We sell training equipment from a catalogue to table tennis clubs, schools and home players. They ask for a floor-standing ball launcher, so that one player can practise alone.

1. Volume: 3,000 a year.
2. It takes standard 40 mm balls, stores at least 100 and serves 30 to 90 a minute, as set by the player.
3. It throws at up to 20 m/s with up to 100 rev/s of spin at the same time: topspin, backspin or sidespin.
4. It stands behind the end of a standard table (2,740 x 1,525 mm, 760 high, net 152.5). The ball leaves above net height. The throw sweeps by itself out to both far corners. The player sets its elevation anywhere from 10° down to 25° up.
5. A hand that presses down on the outlet with 50 N must neither change the elevation nor break anything.
6. One person moves it across the hall on its own wheels, and packs it without tools into a space 1,000 high, 550 long and 420 wide. It weighs at most 18 kg.
7. It runs indoors from a 230 V socket and is rated at 150 W. It must pass household appliance safety (IEC 60335-1). Nothing live may be within reach, even while a user clears a jam.
8. The player has a stop within reach. After a stop or a power cut, it starts again only on command.
9. A crushed ball comes out without tools.
10. Works cost: at most 250 euros, with tooling spread over three years.
11. We mould plastics and assemble. Assembly has hand tools and one small hand press, and there is no money for sheet-metal press tools.

## Design

## What the table and the player demand

The far corners lie atan(762.5 / 2,740) = 16° off centre, so I allow 22° each way. The net's top is 912.5 mm above the floor, so the outlet must be near 1 m. That is too tall for the storage space, and the machine has to fold.

A spin of 100 rev/s on a 40 mm ball is a surface speed of 12.6 m/s. At 20 m/s, one side of the ball must be driven at 32.6 m/s and the other at 7.4.

The worst hand load is 50 N, 157 mm from the tilt axis: 7.9 N·m. The head's weight, about 1.1 kg at 0.11 m, brings it to 9 N·m.

## The main choices

| Question | Taken | Rejected, and why |
|---|---|---|
| Where balls wait | Bowl on the base, balls pushed up a tube | Hopper on the head: a 7-litre bowl above 1 m has to swing or be bridged, and be emptied before folding |
| Spin | Two wheels on a head that rolls | One wheel ties spin to speed. Three wheels need a third motor and driver, which the cost aim rules out |
| Storage height | Hinged column | Telescope: shortening it squeezes a row of touching balls |
| Elevation | Worm | Clamp: at 20 mm radius, two faces and friction 0.2 it needs 1,100 N, and the head drops when it is slackened |

## Pushing thirty balls uphill

The bowl's 7 litres at 0.55 to 0.6 packing hold about 115 balls. A four-armed rotor under it pushes them into a 43 mm duct that leaves on a tangent. The column is 50 x 4 mm tube, whose 42 mm bore suits the ball.

The feed motor turns at 60 rpm through 36 and 74 teeth: 29 rpm, or 117 balls a minute idle and about 100 under load. Its 0.5 N·m becomes 1 N·m, which is 24 N at the 42 mm ball circle. Thirty balls weigh 0.8 N, and the rest is for friction and the ball catches. The driver limits current in a jam.

## Throwing with a chosen spin

Wheels of 97 mm reach 32.6 m/s at 6,400 rpm, within reach of a 9,000 rpm can motor that carries the wheel directly. Wheels of 60 mm would need 10,400. Their centres are 134 mm apart, so the 37 mm gap squeezes the ball by 1.5 mm a side. Two sprung pins, 38 mm apart, release one ball at a time.

The carrier is die-cast aluminium. I estimate its wings ring at 155 Hz with the motors and guards on, against 150 Hz at idle speed, a thin margin that has to be tested; the drivers must cap the idle speed, as play needs only 6,400 rpm. Glass-filled nylon, a tenth as stiff, would bring that to a third, inside the running range. The head rolls 90° each way for sidespin, and a dial screw locks it.

## Aiming, and holding the aim

An elbow of 80° sets the middle of the tilt range at 10° up. The ring meets the elbow's plate 21° each way, so the outlet covers 11° down to 31° up.

A one-start worm drives a 24-tooth brass wheel of 15 mm pitch radius. 9 N·m is 600 N on the teeth: 600 / (10 x 1.25 x 0.34) = 141 MPa, against about 310 of yield for half-hard brass. The lead angle is 5.9°, so it locks itself while friction stays above 0.10.

For the sweep, the head is 0.03 kg·m² about the column. Reaching 150°/s in 0.2 s takes 0.4 N·m. The stepper's 0.26 N·m through 106:18 gives 1.5 at standstill, and I count on half of it. The hand load puts 50 x 0.213 = 11 N·m on two bearings 28.8 mm apart: about 370 N each, or 440 with the head's weight, against a 6.1 kN rating.

## Folding the top over the bowl

The top turns 105° about an 8 mm pin, 40 mm ahead of the column and 766 high. The head then hangs at least 80 mm above the bowl's rim.

Disc springs press fibre washers with 1,320 N a side. At 6.3 mm mean radius and friction 0.3 that gives 5 N·m, against 2.4 kg x 9.81 x 0.16 m = 3.8 N·m of weight, so the top stays where it is left while friction is above 0.23. The springs are squeezed by only 0.225 mm: 0.05 mm of wear or creep a side uses the margin up, so they need more travel.

Erect, an over-centre lever and steel hook hold it. The hand load pulls the hook with 50 x 173 / 79 = 110 N, about 60 MPa in its 4.2 x 3 mm shank against 355.

## Pieces and how they are made

| Pieces | Material | Process, and what it asks |
|---|---|---|
| Shell, door, spine, base cover, nose strip, mains cover | ABS V0 | Injection moulding; flame-retardant round the mains, 2 to 3 mm walls, draft |
| Bowl, pan, duct, swing box, trim, control box | ABS | Injection moulding; duct split along its length |
| Collar, flange, lever, elbow, pitch ring, worm box, wheel hubs | PA6-GF30 | Injection moulding; these carry load |
| Throat, hatch, guards | PC | Injection moulding; clear, so jams show |
| Rotor, feed gear, sector | Acetal | Injection moulding |
| Base plate, tower, stand, brackets, hook | Steel | Laser and bend; no press tools |
| Column, channel, foot | 6063 | Sawn extrusion |
| Turret, housings, neck and outlet tubes, front ring | 6061 | Turning |
| Shafts, worm; swing pinion, worm wheel | Stainless; brass | Turning; hobbing |
| Head carrier | A380 | Die casting |
| Tyres | Foam rubber | Pressed in a mould |

Motors, supply, castors, bearings, lock and dial are bought from stock. The base plate is 8 mm thick: about 0.09 m², or 5.7 kg of ballast near the floor.

## Mains low, 24 V above

The cord enters low at the rear, passes fuse and switch, and ends in an enclosed 24 V supply. It is drawn with 1.2 m outside the base; the buyer must say what halls need. A screwed cover shuts off its terminals, and the switch tabs have insulated receptacles. Nothing above 24 V goes up the column.

The harness climbs a channel behind the tube, loops past the fold and plugs in inside the swing box. The wheel motors' leads hang in free loops, to follow the roll.

The stop button, a pulled control lead or a power cut clears a latch. This drops a relay in the motors' supply until start is pressed.

## Building it and getting back in

The base is built upward: castors, supply, tower, board, feeder, duct, column, then shell and bowl. The feed gear and rotor slide onto their shaft and are keyed by cross pins, so they need no pressing. The top is built on the bench, pinned to the collar and plugged in; the far half of its box then closes over the plugs.

For a crushed ball, the keyed door opens on a clear hatch with two thumb screws, over an 88 mm opening.

## Check against the brief

| Need | Verdict |
|---|---|
| 100 balls | Met, about 115 by volume |
| 30 to 90 a minute | Top met, about 100 under load; slow end to be tested |
| 20 m/s with 100 rev/s | Wheel speed met, 6,400 of 9,000 rpm; slip to be tested |
| Above the net | Met: at the lowest tilt the ball's underside is at 926 mm |
| Far corners | Met, 22° against 16° |
| 10° down to 25° up | Met, 11° down to 31° up |
| 50 N on the outlet | Teeth, bearings and hook hold by calculation; self-locking with greased teeth, and the moulded pieces between them, to be tested; if the worm creeps, it needs a brake |
| Packed size | Met, 876 x 491 x 361 mm, with the control box and its coiled lead laid in the bowl; it folds by hand and rolls on four castors. The legs against tipping must fold within 1,000 x 550 x 420 |
| 18 kg | Met by estimate, 15.2 kg: 14.7 of pieces and 0.5 of cables, which leaves 2.8 for the legs |
| 150 W | Met in play: 3.9 A x 24 V = 94 W, about 110 W from the socket. Not shown with every motor at its limit, though the wheel motors are held to 2.1 A each: (2 x 2.1 + 0.9) A x 24 V = 122 W, about 143 W from the socket, to be measured because the supply's loss is a guess. If it is under 82% efficient, the limits must come down. Limits of 2.75 A would give 154 W before that loss; the price is a slower run-up |
| Electrical safety | Mains terminals covered; the standard is to be tested, and the tyres behind the outlet's mouth, and the gears and mains cores behind the door, may fail it |
| Stop and restart | Restart met. Stop met: the control box has about 5 m of lead outside the base, and the way to the player's end of the table takes 4.3: 0.3 down to the floor, 0.5 to the table, 2.74 under it and 0.76 up. With 0.5 m the box would stay beside the machine. The wheels coast |
| Crushed ball | Met under the hatch; missed elsewhere: with the top folded, one stuck in the column has to be poked down to it with a rod, and one in the elbow out through the head. The rod must bend to pass the elbow, which has to be tried. In the pan, the throat's roof covers a ball at the outlet, and a way to it has to be worked out. Question to the buyer: will a rod carried on the machine do? |
| 250 euros | Not costed. Two throw motors, hand-set tilt and roll, stock drives and laser-cut sheet serve it |

Weak spots that I must mend or test:

- **Tipping.** 14.7 kg x 9.81 x 0.10 m is 14 N·m, so about 14 N sideways at the outlet tips it. It needs legs that swing out by hand; their reach has to be worked out, and they add weight.
- **Tyres.** Guards over each wheel's outer half alone would leave the soft tyres open to a hand from the front and the sides. So the guards, and the discs that close them on the motors' side, cover the inner half too, up to the outlet tube, and leave gaps of about 8 mm at most. Whether a fingertip reaches a tyre through these, and how warm the motors get behind the closed guards, has to be tested. A finger in the outlet's mouth still meets the tyres about 20 mm inside, less at speed. They run outward there, but whether they hurt it has to be tested. The standard's 80 mm test finger reaches them: unless the test house finds them harmless, the tube must grow by about 65 mm.
- **Tyre growth.** I expect 2.3 mm at idle speed, which has to be tested, and a rubbing tyre tears and throws pieces. So the front edge of the outlet tube's window lies 31 mm ahead of the wheels' centres, where it clears by 1.8 mm; at 28 mm it would clear by only 0.1.
- **Sweep.** A sideways shove makes the stepper lose steps until it homes again. The controller must check home on every sweep.
- **Folding.** Balls standing in the joint can spill when it opens. It needs a gate, or the buyer's word that this will do.
- **Door.** Behind it the feed gears turn in the open, and the mains cores have one layer of insulation. It needs a switch that stops the motors, and the cores need sleeves.

The model that follows has neither the legs nor the rod yet. Next:

1. Draw and test the legs against tipping and the other changes above; release waits for them.
2. Get the buyer's answers on the rod, the cord and spilt balls, and run the tests named above; release waits for these too.
3. Cost it all before tools are ordered.

design.py (build123d, millimetres) builds the pieces and their assembly, and ends with product, the parts list, where each made piece names the folder of its shop programs. Its other words: bodies: what moves as one, the first standing still; joins: how the copies of a body hold; joints: a tree, each at 0 in the pose drawn; after: joints that move first; loose: taken away before the rest moves; stops: copies that meet at the end of a range; couples: gears, screws, belts and cables; cables: drawn only; order: each copy with the way it comes from, and how far; show: about six seconds of the product at work; comes_out: pulls right out; beside: lies by the product; bends: pressed aside as the other moves; yearly: how many are made in a year; spec: the ratings, loads, sizes and flows of such a product; drives: what moves each axis; tools: tool points with their payload. Part 1 of 4:

FILE: design.py
"""The origin lies on the floor under the column. Pieces above the fold are drawn erect and placed by FOLDED."""
from functools import cache
from math import acos, asin, atan2, copysign, cos, degrees, hypot, pi, radians, sin, sqrt, tan

from build123d import *


WALL = 2.5  # mouldings
DRAFT, BORE_DRAFT, CAST_DRAFT, GRIP_LONG = 1, 0.6, 1.3, 7
SHEET = 3  # chassis steel; the inner bend radius is the same
BALL_BORE = 43  # for the ITTF 40 mm ball
BEARING_GRIP = 0.005  # the swing bearings take a light push: j5 on the turret, J7 in the housing
HUB_GRIP = 0.09  # interference of moulded hubs
CONTACT_GRIP = 0.02  # plugs and receptacles grip by this on each side
PILOT = {2.2: 1.7, 2.9: 2.3, 3.5: 2.8}  # pilot holes of tapping screws
CLEAR = {3: 3.4, 4: 4.5, 5: 5.5}  # clearance holes, ISO 273

# Castors and base plate
CASTOR_D, CASTOR_W, CASTOR_H, CASTOR_TRAIL = 45, 40, 54, 14
CASTORS = [(-5, -137, -52), (-5, 137, 160), (341, -55, 205), (341, 55, 170)]  # x, y, the way each trails
PLATE_Z, PLATE_T = 66, 8
PLATE_TOP = PLATE_Z + PLATE_T
DECK = PLATE_TOP + 3  # top of the base cover
COVER_SKIRT = 12
BASE_PLAN = [(-57, 45, 200), (-41, 179, 30), (22, 175, 34), (66, 82, 70), (208, 79, 44), (283, 131, 106), (351, 82, 36), (428, 61, 52), (429.5, 0, 0)]
COVER_SCREWS = [(x, y) for x in (38, 219) for y in (-59, 59)]
INLET = (-50, -28, -66, -43, 95)  # hood over the mains cord: x from, to, y from, to, top
CORD_AT = (-54, 86)  # y, z
AIR_SLOTS = [(x, 0) for x in range(222, 260, 16)]

# Side shell and door
SHELL_PLAN = [(-52, 0, 0), (-50.4, 72, 44), (212, 72, 45), (283, 123.5, 99), (348, 76, 34), (421, 58, 48), (423, 0, 0)]
SHELL_SIDE, SHELL_TOP = 72, 256
SHOULDER_HIGH, SHOULDER_IN, REAR_IN = 45, 20, 6  # the rounding between side and top
SHELL_LEAN = 0.0105  # draft of its top and foot
NOSE_CENTRE, NOSE_R, NOSE_HALF = (352, 190), 71, 19
PANEL = (6, 262, 111, 212)  # raised panel: x from, to, z from, to
PANEL_PROUD = 5
GROOVE_Z, GROOVE_R = (172, 148.5), 8
GROOVE_PATH = [(158, 87), (185, 82.5), (205, 81.5), (220, 84.5), (237, 94), (259, 102), (283, 105), (307, 102), (330, 94), (352, 81.5), (374, 75.5), (400, 72)]
LABEL_SEAT = [(25, 150, 19.5), (158, 150, 0), (158, 190, 0), (25, 190, 19.5)]
RATING_SEAT = [(43, 126, 4), (156, 126, 1), (156, 192, 1), (43, 192, 4)]
ROCKER_AT, ROCKER_CUT, ROCKER_TABS, ROCKER_DEEP = (18, 214), (28.2, 11.2), (-10, 0, 10), 27
LOCK_AT = (378, 66, 199)
LOCK_GRIP = 25.2
DOOR_GAP = 0.3
HINGE_Z, HINGE_AXIS = (112, 174), (-54.2, DOOR_GAP / 2)  # door hinges
HINGE_HOLES = [(y, z) for y in (-7, 7) for z in (-9, 9)]

# Spine, trim, nose strip, neck ring and bowl
SPINE_FOOT, SPINE_TOP, TRIM_TOP = SHELL_TOP + 0.3, 316, 326
SPINE_REAR, SPINE_HALF = -46, 43
SPINE_RAMP = [(18, 340), (103, 271.5, 110), (270, 271.5)]
SPINE_VENTS, VENT_HALF = [x for x in range(62, 162, 7) if x != 111], 33
SPINE_LEAN = 9.3  # of its flanks
SPINE_SCREW_Z, LEAD_AT = 295, (45, 276)  # the control lead leaves the far flank
TRIM_SCREWS = [(-30, -20), (-30, 20)]
NOSE_PROUD = 6
NOSE_SCREW_Z = (140, 180)
FEED_X = 283
RING_R, RING_TOP = 86, 272
NECK_R = 83.5
BOWL_ROWS = [(286, 200, 366, 83, 2), (291, 187, 377, 93, 2.05), (302, 169, 386, 105, 2.2), (315, 152, 392, 114, 2.3), (329, 136, 397, 122, 2.4), (355, 109, 405, 132, 2.6), (380, 92, 410, 138, 2.7), (397, 84, 412.5, 140.5, 2.75), (411, 79, 414, 142, 2.75)]  # z, x from, to, half width, fullness
RIM_ROWS = [(398, 18.5), (403, 18), (408, 15.5), (411, 11), (412, 6)]  # z, how far the rolled rim stands out
RIM_PLAN = (81, 413.5, 141.5, 2.75)

# Chassis and feeder
TOWER_BACK, TOWER_FRONT, TOWER_HALF, TOWER_TOP = -44, 22, 40, 247
FOOT_WIDE = 21  # feet of tower and stand
TOWER_FOOT_X = (-12, TOWER_FRONT)
TOWER_NOTCH = (-3, 192)  # x and z from which the near wall gives way to the rocker's terminals
TOWER_SCREWS = [(x, s * (TOWER_HALF + 12.5)) for x in (-4, 14) for s in (-1, 1)]
SHELF, STAND_HALF, LEG_LONG = 118, 70, 52
STAND_SCREWS = [(FEED_X + x, s * (STAND_HALF + 12.5)) for x in (-17, 17) for s in (-1, 1)]
SHELL_SCREWS = [(-10, TOWER_HALF, 98), (-10, TOWER_HALF, 140), (FEED_X - 16, STAND_HALF, 91), (FEED_X + 16, STAND_HALF, 91)]  # x, distance from the middle, z
POST_X, POST_HALF, POST_TOP = 407, 12, 192  # carries the nose strip
KEEPER_Y, KEEPER_HALF, KEEPER_TOP = LOCK_AT[1] - LOCK_GRIP + 0.8, 10, 180
SHELF_PLAN = [(190, -52), (228, -62), (346, -62), (362, -35), (399, -24), (399, 24), (392, 35), (362, 35), (346, 62), (240, 62), (190, 36)]
BALL_CIRCLE = 42
PAN_R, PAN_TOP, SPOUT_END, STRIPPER_HIGH = BALL_CIRCLE + BALL_BORE / 2, 166, 72, 18
DUCT_SKEW = degrees(asin(BALL_CIRCLE / FEED_X))  # the duct leaves the ball circle on a tangent
DUCT_END = sqrt(FEED_X**2 - BALL_CIRCLE**2) - SPOUT_END - 0.3
DUCT_Z, DUCT_D, DUCT_BEND = SHELF + 24, 48, 60
DUCT_LUGS = [(189, DUCT_Z + 28.5), (37, 179), (-24, 173), (24, 121), (100, DUCT_Z - 28.5), (178, DUCT_Z - 28.5)]
HATCH_X, HATCH_SCREW_X, HATCH_SCREW_Z = (76, 164), (66, 174), DUCT_Z + 33.5
ROD_R, ROD_ANGLES, ROD_LONG = 74, (45, 160, 315), 165
FEED_MODULE, FEED_TEETH, FEED_PINION_TEETH = 1.5, 74, 36  # 60 rpm and four arms give 117 balls a minute idle, and 100 under load
FEED_MOTOR_X = FEED_X + FEED_MODULE * (FEED_TEETH + FEED_PINION_TEETH) / 2
FEED_MOTOR_HOLES = [(15.5 * cos(radians(a)), 15.5 * sin(radians(a)) - 7) for a in range(30, 360, 60)]
GEAR_Z, GEAR_FACE = 97, 8
SHAFT_D, SHAFT_FLAT, SHAFT_Z, SHAFT_TOP = 8, 3, 89, 300  # ground bar, h6, for the 608 bearings; the flat lies 3 from the axis
SHAFT_BORE, FEED_SPACER = SHAFT_D + 0.03, 2
SPRING_PIN_D = 3  # nominal diameter: that of the drilled hole
SPRING_PIN_L = 16  # length
SPRING_PIN_WALL = 0.6  # wall thickness
SPRING_PIN_CHAMFER = 0.6  # length of the tapered ends
SPRING_PIN_SLOT = 0.36  # slot width, fitted
CARTRIDGE_Z, CARTRIDGE_TOP, CARTRIDGE_D, CARTRIDGE_FLANGE, CARTRIDGE_SCREW_R = 111, 151, 28, 44, 18.5
FEED_BEARING_Z = (CARTRIDGE_Z, CARTRIDGE_TOP - 7)
CROSS_PIN_Z = (CARTRIDGE_Z - FEED_SPACER - SPRING_PIN_D / 2 - 0.2, CARTRIDGE_TOP + FEED_SPACER + SPRING_PIN_D / 2)  # the shaft hangs on the upper pin, with 0.2 of end float
ARM_Z, ARM_HIGH, ARM_COUNT = 140.5, 22.5, 4
ARM_KNEE, ARM_HOOK, ARM_T = 44, 15, 3.6  # radial as far as the knee, then swept back at 45 degrees
ROTOR_TOP, STIRRER_R, STIRRER_HUB, STIRRER_CROWN, BLADE_T, BLADE_HIGH = 176, 52, 14, 3, 4, 12
SLEEVE_D, SLEEVE_WALL, SLEEVE_TOP = 12, 1.8, SHAFT_TOP - STIRRER_HUB - 0.4
FEED_HUB_D, FEED_HUB_SPIGOT, FEED_HUB_TOP, FEED_HUB_BORE, FEED_SET_Z = 16, 12, 14.5, 6.02, 11.3  # brass hub of the pinion
FEED_SENSOR_AT = (FEED_X, 40)
SUPPLY_AT, SUPPLY_SIZE, SUPPLY_STEP, TERMINAL_PITCH = (131, -15), (159, 97, 30), (17, 8), 9.5  # the terminals stand on a step at its rear end
SUPPLY_HOLES = [(x, y) for x in (-58.5, 58.5) for y in (-38.5, 38.5)]
TERMINALS = {name: SUPPLY_AT[1] + TERMINAL_PITCH * k for name, k in (("live", -3), ("neutral", -2), ("earth", -1), ("minus", 2), ("plus", 3))}
MAINS_COVER_X, MAINS_COVER_HALF, MAINS_COVER_SCREW, WIRE_Z = (44, 72), 36.8, (39.5, -10), PLATE_TOP + 21.3
BRACKET_X, BRACKET_Y, BRACKET_T, BRACKET_FOOT, BRACKET_TOP = (56, 184), 36, SHEET, 23, 170
BRACKET_SCREWS = [(75, 52), (165, 52)]
BOARD_SIZE, BOARD_AT, BOARD_T, BOARD_CORNER, STANDOFF = (120, 84), (120, 126), 1.6, 2, 6
BOARD_HOLES = [(x, y) for x in (-55, 55) for y in (-37, 37)]
FUSE_AT, EARTH_AT = (27, -15), (34, 22)
EARTH_WASHER, EARTH_TAG = 0.9, 0.8  # as pressed; the plate is left bare under them
HARNESS_D, TIE_AT = 6, (10, 180)  # x and z of the tie that holds the harness to the tower
TIE_HOLES = [(TIE_AT[0], TIE_AT[1] + z) for z in (-4.5, 4.5)]

# Column
COLUMN_D, COLUMN_WALL, COLUMN_Z, COLUMN_TOP = 50, 4, 211, 747
FOOT_Z, FOOT_HIGH, FOOT_BACK, FOOT_SLIT = 204, 44, TOWER_BACK + SHEET, 3  # split clamp
FOOT_SCREWS = [(y, FOOT_Z + z) for y in (-18, 18) for z in (10, 34)]
PINCH_X, PINCH_Z = 36, (FOOT_Z + 13, FOOT_Z + 35)
CHANNEL_HALF, CHANNEL_WALL, CHANNEL_LAND, CHANNEL_TOP = 12, 1.7, 3.4, 683

# Fold and latch
PIVOT, FOLD, PIVOT_D, FRICTION_D = (40, 766), 105, 8, 16
COLLAR_Z, COLLAR_R, COLLAR_BOSS, COLLAR_SCREW_Z = 676, 29.4, 30.3, 713
COLLAR_RIBS = (-135, -100, -80, -10, 10, 80, 100, 135)  # bear on the column
TRAY_Z, TRAY_SEAT, TRAY_TOP, TRAY_HALF, TRAY_REAR, TRAY_FRONT = 748, 760, 774, 35, -34, 31
FLANGE_TOP, FLANGE_HALF, NECK_D, NECK_TOP = 777, 30.3, 54.2, 819
LEVER_AT, HOOK_ON_LEVER, CATCH_AT = (-43, 757), (3, 26), (-39, 769)
LEVER_HALF, LEVER_GAP, LATCH_PIN = 5.5, 4, 4
HOOK_LONG, HOOK_T, HOOK_LEAN = 39.2, 3, 28.3  # 0.6 longer than the dead centre asks: the buffers take that up
BUFFERS, BUFFER_Z = [(-25.9, y) for y in (-25.7, 25.7)], TRAY_SEAT - 3.5
CAP_TOP = 823
HANGER_AT, HANGER_LEAN, HANGER_SCREWS = (-49, 681), 12, [(-10.7, 0), (10.7, 0)]  # the fork that the control box hangs on
PRONG, PRONG_LONG, HANGER_SHOULDER, HANGER_NOTCH = (9, 17), 35, 8, 6.3

# Swing unit
BOX_R, BOX_HALF, BOX_Z, BOX_TOP = 41, 40.5, 798, 876
BOX_SIDE = [(-86, 803, 13), (-36.5, 803), (-34.5, BOX_Z), (60, BOX_Z), (60, BOX_TOP + 12), (-93, BOX_TOP + 12)]
BOX_CHIN = [(-24, BOX_Z), (50, BOX_Z), (50, BOX_TOP - 1), (42, BOX_TOP - 1), (-16, 814), (-24, 808)]
VENT_AT, VENT_R = (-53, 840), 23
BOX_SCREW_Z, LID_SCREWS = 836, [(-69, 871), (-24, 871)]
LID_TOP, HOOD_TOP, HOOD_FRONT, LID_REAR, LID_HALF = 900, 921, -31, -95, 43.5
GRILLE_X = [-83 + 5.6 * k for k in range(9)]
LAMPS, LAMP_HOLE = [(-30, 906), (-30, 913)], 5.1
HOUSING_Z, HOUSING_TOP, HOUSING_D, SOCKET_D, SOCKET_SCREW_Z = 801, 860, 75, 62, 812
SOCKET_ANGLES, HOUSING_SCREW_R = (90, 180, 270), 35
SWING_BEARING, SWING_BEARING_Z = (50, 65, 7), (824, 852.8)  # 6810, with 0.2 of end float under the motor plate
TURRET_Z, TURRET_TOP, TURRET_SCREW_Z, TURRET_PAD = 821, 890, 871, 31.6
SWING_MODULE, SECTOR_TEETH, SWING_PINION_TEETH, SECTOR_HALF, SECTOR_Z = 1, 106, 18, 24, 878
SWING_HUB_R, SWING_SET_Z = 7, -4
STEPPER_X = -SWING_MODULE * (SECTOR_TEETH + SWING_PINION_TEETH) / 2
STEPPER_HOLES = [(x, y) for x in (-15.5, 15.5) for y in (-15.5, 15.5)]  # NEMA 17
MOTOR_PLATE_T, HOME_SENSOR_AT = SHEET, (-38, 25)
HARNESS_SOCKETS, HARNESS_Y, HARNESS_X = {10: -61, 4: -75.5}, 26.8, -66  # ways and x of the two sockets in the motor plate
SWING_RANGE, STOP_D, STOP_HIGH, STOP_LUG_R = 22, 6, 10, 36.5  # two sleeves stop a lug of the sector

# Elbow, hose and pitch
ELBOW_Z, ELBOW_START, ELBOW_R, ELBOW_ANGLE, ELBOW_D, ELBOW_SOCKET_D = 864, 917, 60, 80, 48, 55.6
GIMBAL_GAP, GIMBAL_PLATE, GIMBAL_HALF, GIMBAL_DRAFT, EAR_IN, EAR_OUT = 9.4, 4.6, 25, 0.4, 30, 33.5
ELBOW_SCREW_X, ELBOW_SCREW_Z, ELBOW_LUG, ELBOW_BOSS = 29.5, -15.3, 4, 10  # about the pitch axis; the lugs' thickness, and the height of the near half's bosses
ELBOW_PILOT = 2.6  # 2.5 at mid-depth: glass-filled nylon wants 0.85 of the screw
HOSE_Z, HOSE_ROOT, HOSE_CREST, HOSE_PITCH, HOSE_SHORT = 897, 51.5, 60, 6.3, 9.6
RING_D, RING_LONG, RING_CHAMFER, PINCH_AT = 57, 20, 1.7, (41, 8)
PITCH, PITCH_RANGE = -8, round(degrees(asin((GIMBAL_GAP + GIMBAL_DRAFT) / (RING_D / 2 - RING_CHAMFER))) - 0.1, 1)  # the ring's rim meets the elbow's plate
WORM_MODULE, WORM_TEETH, WORM_FACE, WORM_D, WORM_LONG, WORM_Y = 1.25, 24, 10, 12, 18, -44
WORM_Z = -(WORM_D + WORM_MODULE * WORM_TEETH) / 2
WORM_LEAD = pi * WORM_MODULE
WORM_BOX = (-30, 24.5, -31.5, 20)  # x from, to, z from, to
WORM_BOX_OUT, THRUST_WALL, WAVE_GAP = -55, 4.2, 0.7
WORM_BOX_SCREWS, WORM_BOX_PINS = [(-19, -5.9), (19, -5.9)], [(-16, 3), (16, 3)]
TRUNNION_D, SQUARE = 16, 12  # carry the head to the worm wheel
KNOB_Z, KNOB_HIGH, KNOB_D, STEM_D = 54, 13, 34, 6

# Head; z runs along the outlet from the pitch axis
NECK_TUBE_D, NECK_TUBE_Z, NECK_TUBE_END = 48, 2, 61.5
CARRIER_R, CARRIER_Z, CARRIER_END, DIAL_Z = 31, 20.3, 72, 42
FRONT_RING_Z, FRONT_RING_END, RING_SCREW_Z, CATCH_Z = 62, 88, 67, 77
RING_SCREW_ANGLES, CATCH_ANGLES = (-135, 45), (0, 180)
OUTLET_D, OUTLET_Z, OUTLET_END = 49, 63, 161
WINDOW_Z, WINDOW_X, WINDOW_R = (90, 155), 13, 10  # the bars between the windows leave 4 to the guards
WHEEL_X, WHEEL_Z, WHEEL_D, WHEEL_W, HUB_D, DOME_D = 67, 124, 97, 18, 52, 28
WING_IN, WING_OUT, WING_R = 14, 17, 35
WING_PAD, WING_POCKET_R, WING_WALL_Z, TYRE_ROOM, WING_FLAT = 3.5, 28, 66, 53.5, 34  # a pad on the wheel's side, and a wall behind the tyre
WING_DIMPLE = (-42, 70)  # a round mark on the outer face
WING_PLAN = [(-26, 27), (-58, 35, 9), (-73, 102), (-42, 108), (-33, 75), (-31.9, CARRIER_END), (-26, CARRIER_END)]
MOTOR_HOLES, MOTOR_VENTS, MOTOR_TABS, MOTOR_LONG = [(-12.5, 0), (12.5, 0)], [(0, -12), (0, 12)], (-11.8, 11.8), 56  # 540 motor
GUARD_R, GUARD_TURN, GUARD_SCREW_R, GUARD_SCREW_ANGLES = 54.5, -6, 55.3, (-80, 0, 80)
GUARD_FLOOR, GUARD_FRONT, GUARD_REAR = 50, 41.5, 32  # how far its floor, and its wall before and behind the wheel, reach in toward the outlet tube
DISC_T, DISC_R, CAP_R, CAP_HIGH, CAP_WALL, CAP_SCREWS = 2, 58.5, 36, 60, 1.6, [(0, -31), (0, 31), (-22, 18)]
CAP_FOOT, CAP_LEAD, CAP_LEAD_Z = WING_OUT + DISC_T, 122, 2  # where the motor's lead enters its cap

CONTROL_SIZE, CONTROL_AT = (120, 86, 26), (215, 385)
PANEL_BOARD_Z, PANEL_BOARD_SIZE = 8, (108, 56)
CONTROL_SCREWS = [(x, y) for x in (-49, 49) for y in (-23, 23)]
POTS, BUTTON_AT, START_AT, SOCKET_Z = [(x, 8) for x in (-36, -12, 12, 36)], (26, -17), (-26, -17), 14
EAR_STAND, EAR_TOP = 15, 21  # two ears drop over the hanger's prongs, and keep the box clear of the latch lever


# ---------------------------------------------------------------- shapes that many pieces use

def outline(corners, grow=0.0):
    """A closed wire through corners (x, y) or (x, y, radius), moved outward by grow."""
    spots = [Vector(c[0], c[1]) for c in corners]
    hand = copysign(1, sum(a.cross(b).Z for a, b in zip(spots, spots[1:] + spots[:1])))
    turns = []
    for k, corner in enumerate(corners):
        come, go = (spots[k] - spots[k - 1]).normalized(), (spots[(k + 1) % len(spots)] - spots[k]).normalized()
        angle = atan2(come.cross(go).Z, come.dot(go))
        out = Vector(come.Y + go.Y, -come.X - go.X).normalized() * hand
        tip = spots[k] + out * (grow / cos(angle / 2))
        way = copysign(1, angle * hand)
        r = max(corner[2] + grow * way, 0.2) if len(corner) > 2 and corner[2] else 0
        leg = r * abs(tan(angle / 2))
        turns.append((tip - come * leg, tip - out * (way * r * (1 / cos(angle / 2) - 1)), tip + go * leg, r))
    edges = []
    for (start, middle, end, r), following in zip(turns, turns[1:] + turns[:1]):
        if r:
            edges.append(Edge.make_three_point_arc(start, middle, end))
        if (following[0] - end).length > 1e-6:
            edges.append(Edge.make_line(end, following[0]))
    return Wire(edges)


def oblong(x0, x1, y0, y1, r=0):
    return [(x0, y0, r), (x1, y0, r), (x1, y1, r), (x0, y1, r)]


def both_sides(half):
    """The whole outline of which half is the side toward +y."""
    return half + [(x, -y, r) for x, y, r in reversed(half) if y]


def polar(r, angle, x=0.0, y=0.0):
    return x + r * cos(radians(angle)), y + r * sin(radians(angle))


def block(corners, z0, z1, draft=0.0, grow=0.0, plane=Plane.XY):
    """A prism that has its full size at z0 and narrows toward z1 by the draft."""
    foot = plane.offset(z0) * outline(corners, grow)
    if not draft:
        return Solid.extrude(Face(foot), plane.z_dir * (z1 - z0))
    return Solid.make_loft([foot, plane.offset(z1) * outline(corners, grow - abs(z1 - z0) * tan(radians(draft)))], ruled=True)


def across(corners, y0, y1, draft=0.0, grow=0.0):
    """The same for an outline in x and z that runs along y."""
    return block(corners, -y0, -y1, draft, grow, Plane.XZ)


def lens(corners, half, draft=0.6, grow=0.0):
    """An outline in x and z that runs both ways from a parting at y = 0."""
    slim = grow - half * tan(radians(draft))
    return Solid.make_loft([Plane.XZ.offset(y) * outline(corners, g) for y, g in ((-half, slim), (0, grow), (half, slim))], ruled=True)


def peg(d, start, end, draft=0.0):
    """A boss, pin or hole of diameter d at start that narrows toward end by the draft."""
    way = Vector(end) - Vector(start)
    plane = Plane(start, z_dir=way)
    if not draft:
        return Solid.make_cylinder(d / 2, way.length, plane)
    return Solid.make_cone(d / 2, d / 2 - way.length * tan(radians(draft)), way.length, plane)


def radial(d, angle, z, r0, r1, draft=0.0):
    return peg(d, (*polar(r0, angle), z), (*polar(r1, angle), z), draft)


def pins(d, spots, z0, z1, draft=0.0):
    return [peg(d, (x, y, z0), (x, y, z1), draft) for x, y in spots]


def turned(profile):
    """A solid of revolution about z from corners (radius, z)."""
    return Solid.revolve(Face(Plane.XZ * outline(profile)), 360, Axis.Z)


def bored(outside, inside):
    """A turned piece from its outer and its inner profile, both with z rising."""
    return turned(outside + inside[::-1])


def cut(*shapes):
    add(list(shapes), mode=Mode.SUBTRACT)


def gear_flanks(module, teeth, thin, numbers):
    """Involute teeth of 20 degrees, the first on +x, each thinner by thin: for each, its rising and its falling flank."""
    pitch, base = module * teeth / 2, module * teeth / 2 * cos(radians(20))
    involute = lambda r: tan(acos(min(base / r, 1))) - acos(min(base / r, 1))
    half = lambda r: degrees((pi * module / 2 - thin) / (2 * pitch) + involute(pitch) - involute(r))
    radii = (pitch - 1.25 * module, pitch - 0.1 * module, pitch + module)
    return [[[polar(r, 360 * k / teeth + s * half(r)) for r in radii[::-s]] for s in (-1, 1)] for k in numbers]


def gear_face(module, teeth, thin, numbers=None, hub=()):
    """A toothed wheel, or a sector of the teeth named that closes through the points in hub."""
    flanks = [flank for tooth in gear_flanks(module, teeth, thin, numbers or range(teeth)) for flank in tooth]
    edges = []
    for flank, following in zip(flanks, flanks[1:] + flanks[:1]):
        way = [flank[2], *(hub if flank is flanks[-1] else ()), following[0]]
        edges += [Edge.make_three_point_arc(*flank), *(Edge.make_line(a, b) for a, b in zip(way, way[1:]))]
    return Face(Wire(edges))


def d_hole(d, flat, z0, z1):
    """A shaft or its hole, with a flat toward +y."""
    return peg(d, (0, 0, z0), (0, 0, z1)) - block(oblong(-d, d, flat, d), z0, z1)


def gripping_hole(d, flat, z0, z1):
    """A moulded D hole that grips its shaft from z0 over GRIP_LONG, and opens out from there to z1."""
    end = z0 + copysign(GRIP_LONG, z1 - z0)
    return d_hole(d - HUB_GRIP, flat, z0, end) + (peg(d - HUB_GRIP, (0, 0, end), (0, 0, z1), -BORE_DRAFT) & block(oblong(-d, d, -d, flat), end, z1, -BORE_DRAFT))


def bent_strip(path, thick, z0, z1, plane):
    """Sheet whose middle follows path in plane, with inner radii of one thickness."""
    spots = [Vector(p) for p in path]
    ways = [(b - a).normalized() for a, b in zip(spots, spots[1:])]
    sides = []
    for side in (1, -1):
        row = []
        for k, spot in enumerate(spots):
            come, go = ways[max(k - 1, 0)], ways[min(k, len(ways) - 1)]
            left = Vector(-come.Y - go.Y, come.X + go.X) / (1 + come.dot(go))
            bend = come.cross(go).Z
            at = spot + left * (side * thick / 2)
            row.append((at.X, at.Y, 0 if abs(bend) < 1e-6 else thick if bend * side > 0 else 2 * thick))
        sides.append(row)
    return block(sides[0] + sides[1][::-1], z0, z1, plane=plane)


# ---------------------------------------------------------------- base

SUPPLY_SCREWS = [(SUPPLY_AT[0] + x, SUPPLY_AT[1] + y) for x, y in SUPPLY_HOLES]
PLATE_THREADS = {8: [c[:2] for c in CASTORS], 5: TOWER_SCREWS + STAND_SCREWS, 4: COVER_SCREWS + BRACKET_SCREWS + [EARTH_AT, MAINS_COVER_SCREW], 3: [FUSE_AT]}
RODS = [polar(ROD_R, a) for a in ROD_ANGLES]


def base_plate_flat():
    with BuildSketch() as flat:
        add(Face(outline(both_sides(BASE_PLAN), -4.5)))
        with Locations(AIR_SLOTS):
            SlotOverall(70, 8, rotation=90, mode=Mode.SUBTRACT)
    return flat.sketch


def make_base_plate():
    with BuildPart() as plate:
        extrude(Pos(0, 0, PLATE_Z) * base_plate_flat(), PLATE_T)
        for d, spots in PLATE_THREADS.items():
            cut(*pins(d, spots, PLATE_Z, PLATE_TOP))
        cut(*pins(CLEAR[3], SUPPLY_SCREWS, PLATE_Z, PLATE_TOP))
    return plate.part


def cover_body(inset):
    body = block(both_sides(BASE_PLAN), DECK - COVER_SKIRT, DECK - inset, 2, -inset)
    return body.fillet(4.5 - inset, body.edges().group_by(Axis.Z)[-1])


def inlet_hood(inset):
    hood = block(oblong(*INLET[:4], 4), PLATE_TOP, INLET[4] - inset, DRAFT, -inset)
    return hood.fillet(3.2 - inset, hood.edges().group_by(Axis.Z)[-1])


def make_base_cover():
    with BuildPart() as cover:
        add(cover_body(0))
        cut(cover_body(DECK - PLATE_TOP))
        with BuildSketch(Plane.XY.offset(PLATE_TOP)):  # the chassis stands on the steel through this window
            add(Face(outline(both_sides(SHELL_PLAN), -4.5)))
            for x, y in COVER_SCREWS:
                with Locations((x, y + copysign(8, y))):
                    RectangleRounded(14, 30, 5, mode=Mode.SUBTRACT)
        extrude(amount=DECK - PLATE_TOP, mode=Mode.SUBTRACT)
        add(inlet_hood(0))
        cut(inlet_hood(2.2), peg(12, (INLET[0] - 1, *CORD_AT), (INLET[1] + 1, *CORD_AT)))
        cut(*pins(CLEAR[4], COVER_SCREWS, PLATE_TOP, DECK))
    return cover.part


@cache
def shell_body(side, inset):
    """One side of the base, inset from its skin: a rounded shoulder, the bulge round the feeder, the raised panel and two grooves."""
    plan = Wire([e for e in outline(SHELL_PLAN + [(SHELL_PLAN[-1][0], -40, 0), (SHELL_PLAN[0][0], -40, 0)], -inset).edges() if e.center().Y > 0])
    spots = [plan @ (k / 56) for k in range(57)]
    spots.sort(key=lambda p: -atan2(p.Y + 1, p.X - 200))
    spots[0], spots[-1] = (Vector(p.X, -0.4 * inset) for p in (spots[0], spots[-1]))
    waist = SHELL_TOP - SHOULDER_HIGH
    levels = [(DECK + (waist - DECK) * k / 8, 0) for k in range(8)]
    levels += [(waist + (SHOULDER_HIGH - inset) * sin(radians(t)), 1 - cos(radians(t))) for t in (0, 17, 34, 50, 65, 78, 89)]
    sections = []
    for z, share in levels:
        nose = NOSE_R - inset - sqrt((NOSE_R - inset) ** 2 - max(z - NOSE_CENTRE[1], 0) ** 2)
        lean = SHELL_LEAN * (1 - 2 * (z - DECK) / (SHELL_TOP - inset - DECK))
        points = []
        for p in spots:
            x = p.X - nose * (max(p.X - 300, 0) / (spots[-1].X - 300)) ** 2 + (REAR_IN - inset) * share * max(p.X / spots[0].X, 0) ** 2 * (p.X < 0)
            y = p.Y - (SHOULDER_IN - inset) * share * sin(pi / 2 * max(p.Y, 0) / (SHELL_SIDE - inset))
            points.append(Vector(x, side * y, z + lean * y))
        sections.append(Wire([Edge.make_spline(points, parameters=list(range(len(points)))), Edge.make_line(points[-1], points[0])]))
    x0, x1, z0, z1 = PANEL
    panel_plan = [(x0, z0, 50), (x1, z0, 12), (x1, z1, 12), (x0, z1, 50)]
    panel = Solid.make_loft([Plane.XZ.offset(-side * (SHELL_SIDE + out - inset)) * outline(panel_plan, grow - inset) for out, grow in ((-4, 2), (0, 0), (0.6 * PANEL_PROUD, -2.5), (0.9 * PANEL_PROUD, -5), (PANEL_PROUD, -8))])
    body = Solid.make_loft(sections) + panel
    for z in GROOVE_Z:
        path = Edge.make_spline([(x, side * y, z) for x, y in GROOVE_PATH])
        body -= Solid.sweep(Face(Wire.make_circle(GROOVE_R + inset, Plane(path @ 0, x_dir=(0, side * 0.1, 1), z_dir=path % 0))), path)
    return body


def shell_openings(side):
    """What the spine, the neck ring and the nose strip cover."""
    return [
        block([(-43, side * -5), (FEED_X, side * -5), (FEED_X, side * 33), (-41.5, side * 33, 18)], SHELL_TOP - 14, SHELL_TOP + 5),
        peg(2 * ROD_R + 10, (FEED_X, 0, SHELL_TOP - 9), (FEED_X, 0, SHELL_TOP + 5)),
        block(oblong(FEED_X + 60, 440, side * -5, side * (NOSE_HALF + 0.3)), DECK - 5, SHELL_TOP + 5),
    ]


def inlet_notch():
    return across(oblong(INLET[0] - 10, INLET[1] + 0.5, DECK - 5, INLET[4] + 0.5), INLET[3] + 0.5, -90, -DRAFT)


def hinge_flats(reach=3):
    rear = SHELL_PLAN[0][0]
    return [block(oblong(rear - reach, rear + 0.3, -11.5, 11.5), z - 15.3, z + 15.3) for z in HINGE_Z]


def hinge_seats(side):
    """Pads, flats and pilot holes for the door hinges."""
    rear = SHELL_PLAN[0][0]
    add([block([(rear + x, side * y) for x, y in ((1.2, 0), (5.8, 0), (6.6, 48), (4.5, 42), (3.4, 39), (1.9, 28))], z - 15, z + 15) for z in HINGE_Z])
    cut(*hinge_flats())
    cut(*[peg(PILOT[2.9], (rear - 1, y, z + dz), (rear + 7, y, z + dz)) for z in HINGE_Z for y, dz in HINGE_HOLES if y * side > 0])


def make_side_shell():
    with BuildPart() as shell:
        add(shell_body(-1, 0))
        cut(shell_body(-1, WALL))
        for x, start, z in SHELL_SCREWS:  # bosses
            wall = SHELL_SIDE - 1.5 if x < FEED_X / 2 else 97
            add(peg(7, (x, -start, z), (x, -wall, z), -0.5))
            cut(peg(PILOT[3.5], (x, -start, z), (x, 2 - wall, z), BORE_DRAFT))
        hinge_seats(-1)
        cut(*shell_openings(-1), inlet_notch())
        cut(across(LABEL_SEAT, -SHELL_SIDE - PANEL_PROUD + 0.6, -90))
        (x, z), (long, high) = ROCKER_AT, ROCKER_CUT
        cut(across(oblong(x - long / 2, x + long / 2, z - high / 2, z + high / 2), -SHELL_SIDE + 6, -SHELL_SIDE - 2))
    return shell.part


def lock_well(inset):
    """The flat round seat of the lock: what it adds to the door, and what it takes away."""
    x, y, z = LOCK_AT
    return peg(29 - 2 * inset, (x, y - inset, z), (x, 40, z), -3), peg(22 + 2 * inset, (x, y - inset, z), (x, 85, z), -3)


def door_body(inset):
    return shell_body(1, inset) + lock_well(inset)[0] - lock_well(inset)[1]


def make_door():
    x, y, z = LOCK_AT
    with BuildPart() as door:
        add(door_body(0))
        cut(door_body(WALL))
        hinge_seats(1)
        cut(*shell_openings(1), block(oblong(-60, 0, -5, DOOR_GAP), DECK - 5, SHELL_TOP + 5))
        cut(across(RATING_SEAT, SHELL_SIDE + PANEL_PROUD - 0.4, 90))
        cut(peg(16.2, (x, y - 5, z), (x, y + 1, z)) & across(oblong(x - 6.85, x + 6.85, z - 9, z + 9), y - 5, y + 1))
    return door.part


def spine_flank(z):
    return SPINE_HALF - (z - SPINE_FOOT) * tan(radians(SPINE_LEAN))


LEAD_GRIP = Pos(LEAD_AT[0], spine_flank(LEAD_AT[1]), LEAD_AT[1]) * Rot(SPINE_LEAN - 90, 0, 0)


@cache
def spine_body(inset):
    """The spine and the column trim on top of it, as one ramp."""
    plans = [[(SPINE_REAR + lean, -half, 24), (250, -half), (250, half), (SPINE_REAR + lean, half, 24)] for lean, half in ((0, SPINE_HALF), (1, spine_flank(SPINE_RAMP[0][1] - 4)))]
    body = Solid.make_loft([Plane.XY.offset(z) * outline(plan, -inset) for z, plan in zip((SPINE_FOOT, SPINE_RAMP[0][1] - 4), plans)], ruled=True)
    body -= across(SPINE_RAMP + [(270, 360), (18, 360)], -60, 60, grow=inset)
    flank = [e for e in body.edges() if abs(e.center().Y) > 20 and SPINE_FOOT + 9 < e.center().Z < TRIM_TOP and 10 < e.center().X < 240]
    return body.fillet(11 - inset, flank)


def slab(z0, z1):
    return block(oblong(-200, 500, -200, 200), z0, z1)


def column_opening(z0, z1):
    return peg(COLUMN_D + 0.5, (0, 0, z0), (0, 0, z1)) + block(oblong(FOOT_BACK - 0.2, 0, -CHANNEL_HALF - 0.3, CHANNEL_HALF + 0.3), z0, z1)


def ring_room():
    """What the neck ring takes from the spine, whose toes reach under it."""
    return [peg(2 * RING_R + 0.6, (FEED_X, 0, SPINE_FOOT + 6), (FEED_X, 0, SPINE_TOP), -DRAFT), peg(2 * RING_R - 8, (FEED_X, 0, SPINE_FOOT), (FEED_X, 0, SPINE_TOP), -DRAFT)]


def spine_moulding():
    with BuildPart() as spine:
        add(spine_body(0) & slab(SPINE_FOOT, SPINE_TOP))
        cut(spine_body(WALL) & slab(SPINE_FOOT, SPINE_TOP - WALL))
        add(block(oblong(SPINE_REAR + 1.5, FOOT_BACK - 0.1, -5, 5), SPINE_SCREW_Z - 5, SPINE_TOP - 1, -BORE_DRAFT, -0.2))  # bears on the cable channel
        cut(*ring_room())
        cut(column_opening(SPINE_TOP - WALL, SPINE_TOP), *pins(3.2, TRIM_SCREWS, SPINE_TOP - WALL, SPINE_TOP))
        cut(*[block(oblong(x - 1.2, x + 1.2, -VENT_HALF, VENT_HALF), SPINE_FOOT + 9, SPINE_TOP, -BORE_DRAFT) for x in SPINE_VENTS])
    return spine.part


def make_spine():
    with BuildPart() as spine:
        add(spine_moulding())
        cut(peg(3.2, (SPINE_REAR - 1, 0, SPINE_SCREW_Z), (FOOT_BACK, 0, SPINE_SCREW_Z)), LEAD_GRIP * peg(12, (0, 0, -4), (0, 0, 1)))
    return spine.part


def make_column_trim():
    with BuildPart() as trim:
        add(spine_body(0) & slab(SPINE_TOP, TRIM_TOP))
        cut(spine_body(2) & slab(SPINE_TOP, TRIM_TOP - 2))
        add(pins(5.6, TRIM_SCREWS, SPINE_TOP, TRIM_TOP - 1, -DRAFT))
        cut(column_opening(SPINE_TOP, TRIM_TOP), *pins(PILOT[2.9], TRIM_SCREWS, SPINE_TOP, TRIM_TOP - 2, BORE_DRAFT))
    return trim.part


def nose_body(inset):
    """A crowned strip up the nose and over its shoulder."""
    x, z = NOSE_CENTRE
    root, crest = x + NOSE_R - 5, x + NOSE_R + NOSE_PROUD
    section = [(root - 9, -NOSE_HALF - 1.3), (crest - 1.5, -NOSE_HALF + 1.3, 4), (crest + 0.3, 0, 80), (crest - 1.5, NOSE_HALF - 1.3, 4), (root - 9, NOSE_HALF + 1.3)]
    face = Face(Plane.XY.offset(z) * outline(section, -inset)) & block(oblong(root - 0.4 * inset, crest + 5, -30, 30), z - 1, z + 1)
    face = face.faces()[0]
    return Solid.extrude(face, (0, 0, DECK + 0.2 - z)) + Solid.revolve(face, 82, Axis((x, 0, z), (0, -1, 0)))


def make_nose_strip():
    crest = NOSE_CENTRE[0] + NOSE_R + NOSE_PROUD
    with BuildPart() as strip:
        add(nose_body(0))
        cut(nose_body(WALL), peg(2 * RING_R + 0.6, (FEED_X, 0, 230), (FEED_X, 0, RING_TOP + 5)))
        for z in NOSE_SCREW_Z:
            add(peg(8.6, (POST_X, 0, z), (crest - 1.2, 0, z), -DRAFT))
            cut(peg(CLEAR[4], (crest, 0, z), (POST_X, 0, z), -BORE_DRAFT), peg(8, (crest - 0.8, 0, z), (crest + 1, 0, z)))
    return strip.part


def toe_notches():
    """For the spine's toes."""
    return [block(oblong(-RING_R, -60, s * (SPINE_HALF - 5), s * (SPINE_HALF + 1)), SPINE_FOOT, SPINE_FOOT + 6.2, DRAFT) for s in (-1, 1)]


def make_neck_ring():
    under = RING_TOP - WALL
    with BuildPart() as ring:
        add(turned([(PAN_R + 1.6, under), (PAN_R + 3.7, under), (PAN_R + 3.9, under - 4), (PAN_R + 5.5, under - 4), (PAN_R + 5.7, under), (RING_R - 2.8, under, 0.5), (RING_R - WALL, SPINE_FOOT), (RING_R, SPINE_FOOT), (RING_R - 0.3, RING_TOP, 2), (PAN_R + 1.6, RING_TOP)]))
        cut(*pins(CLEAR[4], RODS, under, RING_TOP), *toe_notches())
    return ring.part


def bowl_section(z, x0, x1, half, fullness):
    turns = [2 * pi * k / 32 for k in range(32)]
    reach = [(abs(cos(t)) ** fullness + abs(sin(t)) ** fullness) ** (-1 / fullness) for t in turns]
    points = [((x0 + x1) / 2 - FEED_X + (x1 - x0) / 2 * r * cos(t), half * r * sin(t), z) for t, r in zip(turns, reach)]
    return Wire([Edge.make_spline(points, periodic=True, parameters=list(range(33)))])


def bowl_body(inset):
    """The bowl's wall, inset square to itself."""
    sections = []
    for k, (z, *sizes, fullness) in enumerate(BOWL_ROWS):
        below, above = BOWL_ROWS[max(k - 1, 0)], BOWL_ROWS[min(k + 1, len(BOWL_ROWS) - 1)]
        thick = [inset * hypot(1, (above[i] - below[i]) / (above[0] - below[0])) for i in (1, 2, 3)]
        sections.append(bowl_section(z + 0.8 * inset * (above[0] == z), sizes[0] + thick[0], sizes[1] - thick[1], sizes[2] - thick[2], fullness))
    return Solid.make_loft(sections)


def rim_body(inset):
    x0, x1, half, fullness = RIM_PLAN
    rows = [(z - inset * k / (len(RIM_ROWS) - 1), out - inset * (1 - 0.2 * k)) for k, (z, out) in enumerate(RIM_ROWS)]
    return Solid.make_loft([bowl_section(z, x0 - out, x1 + out, half + out, fullness) for z, out in rows])


def bowl_neck(inset):
    top = BOWL_ROWS[0][0] + 3 + 1.6 * inset
    return turned([(0, RING_TOP + inset), (NECK_R - inset, RING_TOP + inset, 3 - inset), (NECK_R + 0.5 - inset, top), (0, top)])


def make_bowl():
    with BuildPart() as bowl:
        add(rim_body(0))
        cut(rim_body(WALL))
        add([bowl_body(0), bowl_neck(0), peg(2 * PAN_R + 1.6, (0, 0, RING_TOP), (0, 0, RING_TOP - 2.3))])
        cut(bowl_body(WALL))
        cut(bowl_neck(WALL), peg(2 * PAN_R - 3, (0, 0, RING_TOP - 3), (0, 0, RING_TOP + 3), -DRAFT))
        cut(*pins(CLEAR[4], RODS, RING_TOP, RING_TOP + WALL))
    return bowl.part


# ---------------------------------------------------------------- chassis and feeder

def make_column_tower():
    back, side, foot = TOWER_BACK + SHEET / 2, TOWER_HALF - SHEET / 2, PLATE_TOP + SHEET / 2
    knee = PLATE_TOP + 3 * SHEET
    with BuildPart() as tower:
        add(bent_strip([(TOWER_FRONT, -side), (back, -side), (back, side), (TOWER_FRONT, side)], SHEET, knee, TOWER_TOP, Plane.XY))
        for s in (-1, 1):
            add(bent_strip([(s * side, knee), (s * side, foot), (s * (TOWER_HALF + FOOT_WIDE), foot)], SHEET, *TOWER_FOOT_X, Plane.YZ))
        cut(*pins(CLEAR[5], TOWER_SCREWS, PLATE_TOP, knee))
        cut(*[peg(CLEAR[5], (TOWER_BACK, y, z), (FOOT_BACK, y, z)) for y, z in FOOT_SCREWS])
        for x, y, z in SHELL_SCREWS[:2]:  # a screw hole, and one opposite for the driver
            cut(peg(4, (x, -y, z), (x, 0, z)), peg(12, (x, 0, z), (x, y, z)))
        cut(*[peg(4, (x, 0, z), (x, TOWER_HALF, z)) for x, z in TIE_HOLES])
        cut(block(oblong(TOWER_NOTCH[0], TOWER_FRONT, -TOWER_HALF, 0), TOWER_NOTCH[1], TOWER_TOP))
    return tower.part


def mains_cover_body(inset):
    (x0, x1), y = MAINS_COVER_X, SUPPLY_AT[1]
    return block(oblong(x0, x1 + 5 * inset, y - MAINS_COVER_HALF, y + MAINS_COVER_HALF, 2.5), PLATE_TOP, PLATE_TOP + SUPPLY_SIZE[2] + 2.2 - inset, DRAFT, -inset)


def mains_cover_openings():
    """What the supply's step and case take from the mains cover, and a slot for each wire."""
    end, (long, high) = SUPPLY_AT[0] - SUPPLY_SIZE[0] / 2, SUPPLY_STEP
    slots = [block(oblong(MAINS_COVER_X[0] - 1, MAINS_COVER_X[0] + 4, at - 2, at + 2), PLATE_TOP, WIRE_Z + 4, DRAFT) for at in TERMINALS.values()]
    return slots + [block(oblong(x - 0.7, 90, -70, 40), PLATE_TOP, PLATE_TOP + z + 0.2, DRAFT) for x, z in ((end, high), (end + long, SUPPLY_SIZE[2]))]


def make_mains_cover():
    """Shuts the supply's terminals off from fingers and from what falls through the vents; it drops over the wires."""
    x, y = MAINS_COVER_SCREW
    with BuildPart() as cover:
        add([mains_cover_body(0), block(oblong(x - 5, MAINS_COVER_X[0] + 1, y - 5, y + 5, 1), PLATE_TOP, DECK)])
        cut(mains_cover_body(2), *mains_cover_openings(), *pins(CLEAR[4], [MAINS_COVER_SCREW], PLATE_TOP, DECK))
    return cover.part


def feed_motor_spots():
    """The gear motor hangs shaft down, its body away from the feed shaft."""
    return [(FEED_MOTOR_X - y, x) for x, y in FEED_MOTOR_HOLES]


CARTRIDGE_SCREWS = [polar(CARTRIDGE_SCREW_R, a) for a in (30, 150, 270)]
STAND_THREADS = {4: [(FEED_X + x, y) for x, y in RODS], 3: [(FEED_X + x, y) for x, y in CARTRIDGE_SCREWS] + [(FEED_SENSOR_AT[0] + 7, FEED_SENSOR_AT[1])]}


def make_feeder_stand():
    top, side, foot = SHELF - SHEET / 2, STAND_HALF - SHEET / 2, PLATE_TOP + SHEET / 2
    toe = STAND_HALF + FOOT_WIDE
    with BuildPart() as stand:
        add(block(SHELF_PLAN, SHELF - SHEET, SHELF))
        add(bent_strip([(-toe, foot), (-side, foot), (-side, top), (side, top), (side, foot), (toe, foot)], SHEET, FEED_X - LEG_LONG / 2, FEED_X + LEG_LONG / 2, Plane.YZ))
        add(bent_strip([(POST_X - 20, top), (POST_X - SHEET / 2, top), (POST_X - SHEET / 2, POST_TOP)], SHEET, -POST_HALF, POST_HALF, Plane.XZ))
        add(bent_strip([(25, top), (KEEPER_Y + SHEET / 2, top), (KEEPER_Y + SHEET / 2, KEEPER_TOP)], SHEET, LOCK_AT[0] - KEEPER_HALF, LOCK_AT[0] + KEEPER_HALF, Plane.YZ))
        cut(*pins(CLEAR[5], STAND_SCREWS, PLATE_TOP, DECK))
        for d, spots in (*STAND_THREADS.items(), (CARTRIDGE_D + 0.3, [(FEED_X, 0)]), (12.3, [(FEED_MOTOR_X, 0)]), (CLEAR[3], feed_motor_spots()[::2])):
            cut(*pins(d, spots, SHELF - SHEET, SHELF))
        for x, y, z in SHELL_SCREWS[2:]:
            cut(peg(4, (x, -y, z), (x, 0, z)), peg(10, (x, 0, z), (x, y, z)))
        cut(*[peg(4, (POST_X - SHEET, 0, z), (POST_X, 0, z)) for z in NOSE_SCREW_Z])
    return stand.part


BOARD_POSTS = [(BOARD_AT[0] + x, BOARD_AT[1] + z) for x, z in BOARD_HOLES]


def make_board_bracket():
    wall, foot = BRACKET_Y + BRACKET_T / 2, PLATE_TOP + BRACKET_T / 2
    with BuildPart() as bracket:
        add(bent_strip([(wall, BRACKET_TOP), (wall, foot), (BRACKET_Y + BRACKET_FOOT, foot)], BRACKET_T, *BRACKET_X, Plane.YZ))
        cut(*pins(CLEAR[4], BRACKET_SCREWS, PLATE_TOP, DECK))
        cut(*[peg(3, (x, BRACKET_Y, z), (x, BRACKET_Y + BRACKET_T, z)) for x, z in BOARD_POSTS])
    return bracket.part


def circuit_board(size, holes, lugs=()):
    with BuildPart() as board:
        with BuildSketch():
            RectangleRounded(*size, BOARD_CORNER)
            with Locations(holes):
                Circle(1.6, mode=Mode.SUBTRACT)
            for at in lugs:
                with Locations(at):
                    Circle(1.1, mode=Mode.SUBTRACT)
        extrude(amount=BOARD_T)
    return board.part


def make_main_board():
    return circuit_board(BOARD_SIZE, BOARD_HOLES)


def cartridge_profiles():
    """Each bearing goes in from its own end, against its own shoulder."""
    r, flange, under, low, high = CARTRIDGE_D / 2, CARTRIDGE_FLANGE / 2, SHELF - SHEET, FEED_BEARING_Z[0] + 7, FEED_BEARING_Z[1]
    bore = 21.985 / 2  # N7, for two 608 bearings
    return ([(flange, CARTRIDGE_Z), (flange, under), (r, under), (r, CARTRIDGE_TOP - 0.5), (r - 0.5, CARTRIDGE_TOP)],
            [(bore + 0.5, CARTRIDGE_Z), (bore, CARTRIDGE_Z + 0.5), (bore, low), (9, low), (9, high), (bore, high), (bore, CARTRIDGE_TOP - 0.5), (bore + 0.5, CARTRIDGE_TOP)])


def make_feed_cartridge():
    with BuildPart() as cartridge:
        add(bored(*cartridge_profiles()))
        cut(*pins(CLEAR[3], CARTRIDGE_SCREWS, CARTRIDGE_Z, SHELF))
    return cartridge.part


SHAFT_FLAT_Z, SHAFT_LEAD_IN, SHAFT_THREAD = SHAFT_TOP - STIRRER_HUB - 1, 0.6, 9


def make_feed_shaft():
    r, lead_in = SHAFT_D / 2, SHAFT_LEAD_IN
    with BuildPart() as shaft:
        add(turned([(0, SHAFT_Z), (r - lead_in, SHAFT_Z), (r, SHAFT_Z + lead_in), (r, SHAFT_TOP - lead_in), (r - lead_in, SHAFT_TOP), (0, SHAFT_TOP)]))
        cut(block(oblong(-5, 5, SHAFT_FLAT, 5), SHAFT_FLAT_Z, SHAFT_TOP), *[radial(SPRING_PIN_D, 0, z, -5, 5) for z in CROSS_PIN_Z])
        cut(peg(3, (0, 0, SHAFT_TOP), (0, 0, SHAFT_TOP - SHAFT_THREAD)), peg(2.5, (0, 0, SHAFT_TOP), (0, 0, SHAFT_TOP - SHAFT_THREAD - 2)))
        cut(peg(4, (0, 0, SHAFT_Z), (0, 0, SHAFT_Z + SHAFT_THREAD)), peg(3.3, (0, 0, SHAFT_Z), (0, 0, SHAFT_Z + SHAFT_THREAD + 3)))
    return shaft.part


def spur_gear(module, teeth, hub_d, hub_z):
    """A moulded wheel standing on z = 0: toothed rim, web on top, and hub."""
    rim = module * (teeth - 2.5) - 5.5
    with BuildPart() as gear:
        add(Solid.extrude(gear_face(module, teeth, 0.1 * module), (0, 0, GEAR_FACE)))
        cut(peg(rim, (0, 0, 0), (0, 0, GEAR_FACE - 3), 2))
        add([peg(hub_d, (0, 0, GEAR_FACE - 1), (0, 0, z), DRAFT) for z in hub_z])
    return gear.part


def pin_slot(mouth, floor):
    """Across the end of a hub: the shaft's cross pin lies in it, and is both its key and its shoulder."""
    half = SPRING_PIN_D / 2 + 0.05
    return [block(oblong(-9, 9, -half, half), mouth, floor), peg(SHAFT_D + 0.8, (0, 0, mouth), (0, 0, floor), 6)]


GEAR_HUB = (SHAFT_Z - 0.2 - GEAR_Z, CROSS_PIN_Z[0] + 1.3 - GEAR_Z)  # it stands proud of the shaft's end, so that the screw presses it on the pin
GEAR_SLOT_Z = CROSS_PIN_Z[0] - SPRING_PIN_D / 2 - GEAR_Z


def feed_gear_moulding():
    with BuildPart() as gear:
        add(spur_gear(FEED_MODULE, FEED_TEETH, SPRING_PIN_L, GEAR_HUB))
        cut(peg(SHAFT_D - 0.3, (0, 0, GEAR_HUB[0]), (0, 0, GEAR_SLOT_Z), BORE_DRAFT), *pin_slot(GEAR_HUB[1], GEAR_SLOT_Z))
        cut(*pins(14, [polar(FEED_SENSOR_AT[1], 45 + 360 / ARM_COUNT * k) for k in range(ARM_COUNT)], 0, GEAR_FACE))  # one window a ball for the sensor
    return gear.part


def make_feed_gear():
    with BuildPart() as gear:
        add(feed_gear_moulding())
        cut(peg(SHAFT_BORE, (0, 0, GEAR_HUB[0]), (0, 0, GEAR_HUB[1])))
    return gear.part

def make_feed_pinion():
    with BuildPart() as pinion:
        add(spur_gear(FEED_MODULE, FEED_PINION_TEETH, FEED_HUB_SPIGOT + 7, (0, GEAR_FACE)))
        cut(peg(FEED_HUB_SPIGOT - HUB_GRIP, (0, 0, 0), (0, 0, GEAR_FACE)))
    return pinion.part


FEED_HUB_PROFILE = [(FEED_HUB_SPIGOT / 2 - 0.5, 0), (FEED_HUB_SPIGOT / 2, 0.5), (FEED_HUB_SPIGOT / 2, GEAR_FACE), (FEED_HUB_D / 2, GEAR_FACE), (FEED_HUB_D / 2, FEED_HUB_TOP)]


def make_feed_pinion_hub():
    """Its knurled spigot is pressed into the pinion; a set screw holds it on the flat of the motor's shaft."""
    with BuildPart() as hub:
        add(turned([(0, 0), *FEED_HUB_PROFILE, (0, FEED_HUB_TOP)]))
        cut(peg(FEED_HUB_BORE, (0, 0, 0), (0, 0, FEED_HUB_TOP)), radial(4, 90, FEED_SET_Z, 0, FEED_HUB_D / 2))
    return hub.part


PAN_PLAN = [(-SPOUT_END, -PAN_R), (PAN_R, -PAN_R, PAN_R), (PAN_R, PAN_R, PAN_R), (-PAN_R, PAN_R, PAN_R), (-PAN_R, BALL_BORE - PAN_R), (-SPOUT_END, BALL_BORE - PAN_R)]
PAN_RODS = [polar(ROD_R, a + DUCT_SKEW) for a in ROD_ANGLES]


def pan_body(inset):
    """The pan, whose spout points to -x; it widens upward."""
    plan = [(x - 10 * (x == -SPOUT_END) * bool(inset), *rest) for x, *rest in PAN_PLAN]
    return block(plan, SHELF + inset, PAN_TOP, -0.6, WALL - inset)


def rod_ears(z0, z1):
    return [Rot(0, 0, a + DUCT_SKEW) * block([(PAN_R + 1.5, -9), (ROD_R + 6, -6, 5), (ROD_R + 6, 6, 5), (PAN_R + 1.5, 9)], z0, z1) for a in ROD_ANGLES]


def duct_seat(grow=0.0):
    """The room between the cheeks that take the duct."""
    return block(oblong(-SPOUT_END - 12 - (not grow), -SPOUT_END + grow, -BALL_CIRCLE - 24.2 - grow, -BALL_CIRCLE + 24.2 + grow), SHELF, PAN_TOP, -BORE_DRAFT)


def make_feed_pan():
    inner = BALL_BORE - PAN_R
    with BuildPart() as pan:
        add([pan_body(0), duct_seat(2.2)])
        cut(pan_body(WALL), duct_seat())
        add(block(oblong(-PAN_R - 1, -10, inner, inner + WALL), SHELF + 1, SHELF + WALL + STRIPPER_HIGH, DRAFT))  # strips each ball off the rotor
        add(rod_ears(PAN_TOP - 3, PAN_TOP))
        cut(peg(CARTRIDGE_D + 0.4, (0, 0, SHELF), (0, 0, SHELF + WALL)), *pins(CLEAR[4], PAN_RODS, PAN_TOP - 3, PAN_TOP))
        cut(*[Rot(0, 0, DUCT_SKEW) * peg(4, (x - FEED_X, y, SHELF), (x - FEED_X, y, SHELF + WALL)) for x, y in STAND_THREADS[3]])  # room for the screws' ends
    return pan.part


def make_feed_throat():
    """A clear tube from the bowl down to the pan; its flange roofs the outlet."""
    top, roof = RING_TOP - WALL, PAN_TOP + WALL
    with BuildPart() as throat:
        add(block(PAN_PLAN, PAN_TOP, roof, grow=4.2))
        add([block(oblong(-SPOUT_END - 12, -SPOUT_END + 3, -BALL_CIRCLE - 27, -BALL_CIRCLE + 27), PAN_TOP, roof), *rod_ears(PAN_TOP, roof)])
        add(peg(2 * PAN_R + 7.6, (0, 0, roof), (0, 0, top), 0.55))
        cut(peg(2 * PAN_R, (0, 0, roof), (0, 0, top), -0.55))
        with BuildSketch(Plane.XY.offset(PAN_TOP)):
            Circle(PAN_R)
            Polygon((0, 0), polar(99, 175), polar(140, 232), polar(99, 290), align=None, mode=Mode.SUBTRACT)
            Circle(21)
        extrude(amount=WALL, mode=Mode.SUBTRACT)
        cut(*pins(CLEAR[4], PAN_RODS, PAN_TOP, roof))
    return throat.part


ROTOR_HUB_Z, ROTOR_SLOT_Z = CROSS_PIN_Z[1] - 1.3, CROSS_PIN_Z[1] + SPRING_PIN_D / 2


def feed_rotor_moulding():
    """The arms reach up to just under the throat's roof, so that a spare ball rides over them and onto it. Their hooks push each ball along the stripper."""
    skirt, top, half, slant = SHELF + WALL + 1.5, ROTOR_TOP, ARM_T / 2, ARM_T / sqrt(2)
    tip = (ARM_KNEE + ARM_HOOK, ARM_HOOK - half)
    arm = [(16.4, -half), (ARM_KNEE, -half, 10), tip, (tip[0] - slant, tip[1] + slant), (ARM_KNEE - ARM_T * tan(radians(22.5)), half, 10 - ARM_T), (16.4, half)]
    with BuildPart() as rotor:
        add(turned([(15.6, skirt), (17.7, skirt), (18, ARM_Z), (17.4, top - 8, 6), (7, top), (0, top), (0, ROTOR_HUB_Z), (7.3, ROTOR_HUB_Z), (7.6, top - 3.7), (14.9, top - 9.4, 3.5)]))
        add([Rot(0, 0, 360 / ARM_COUNT * k) * block(arm, ARM_Z, ARM_Z + ARM_HIGH, DRAFT) for k in range(ARM_COUNT)])
        cut(peg(SHAFT_D - 0.3, (0, 0, ROTOR_SLOT_Z), (0, 0, top), BORE_DRAFT), *pin_slot(ROTOR_HUB_Z, ROTOR_SLOT_Z))
    return rotor.part


def make_feed_rotor():
    with BuildPart() as rotor:
        add(feed_rotor_moulding())
        cut(peg(SHAFT_BORE, (0, 0, ROTOR_HUB_Z), (0, 0, ROTOR_TOP)))
    return rotor.part
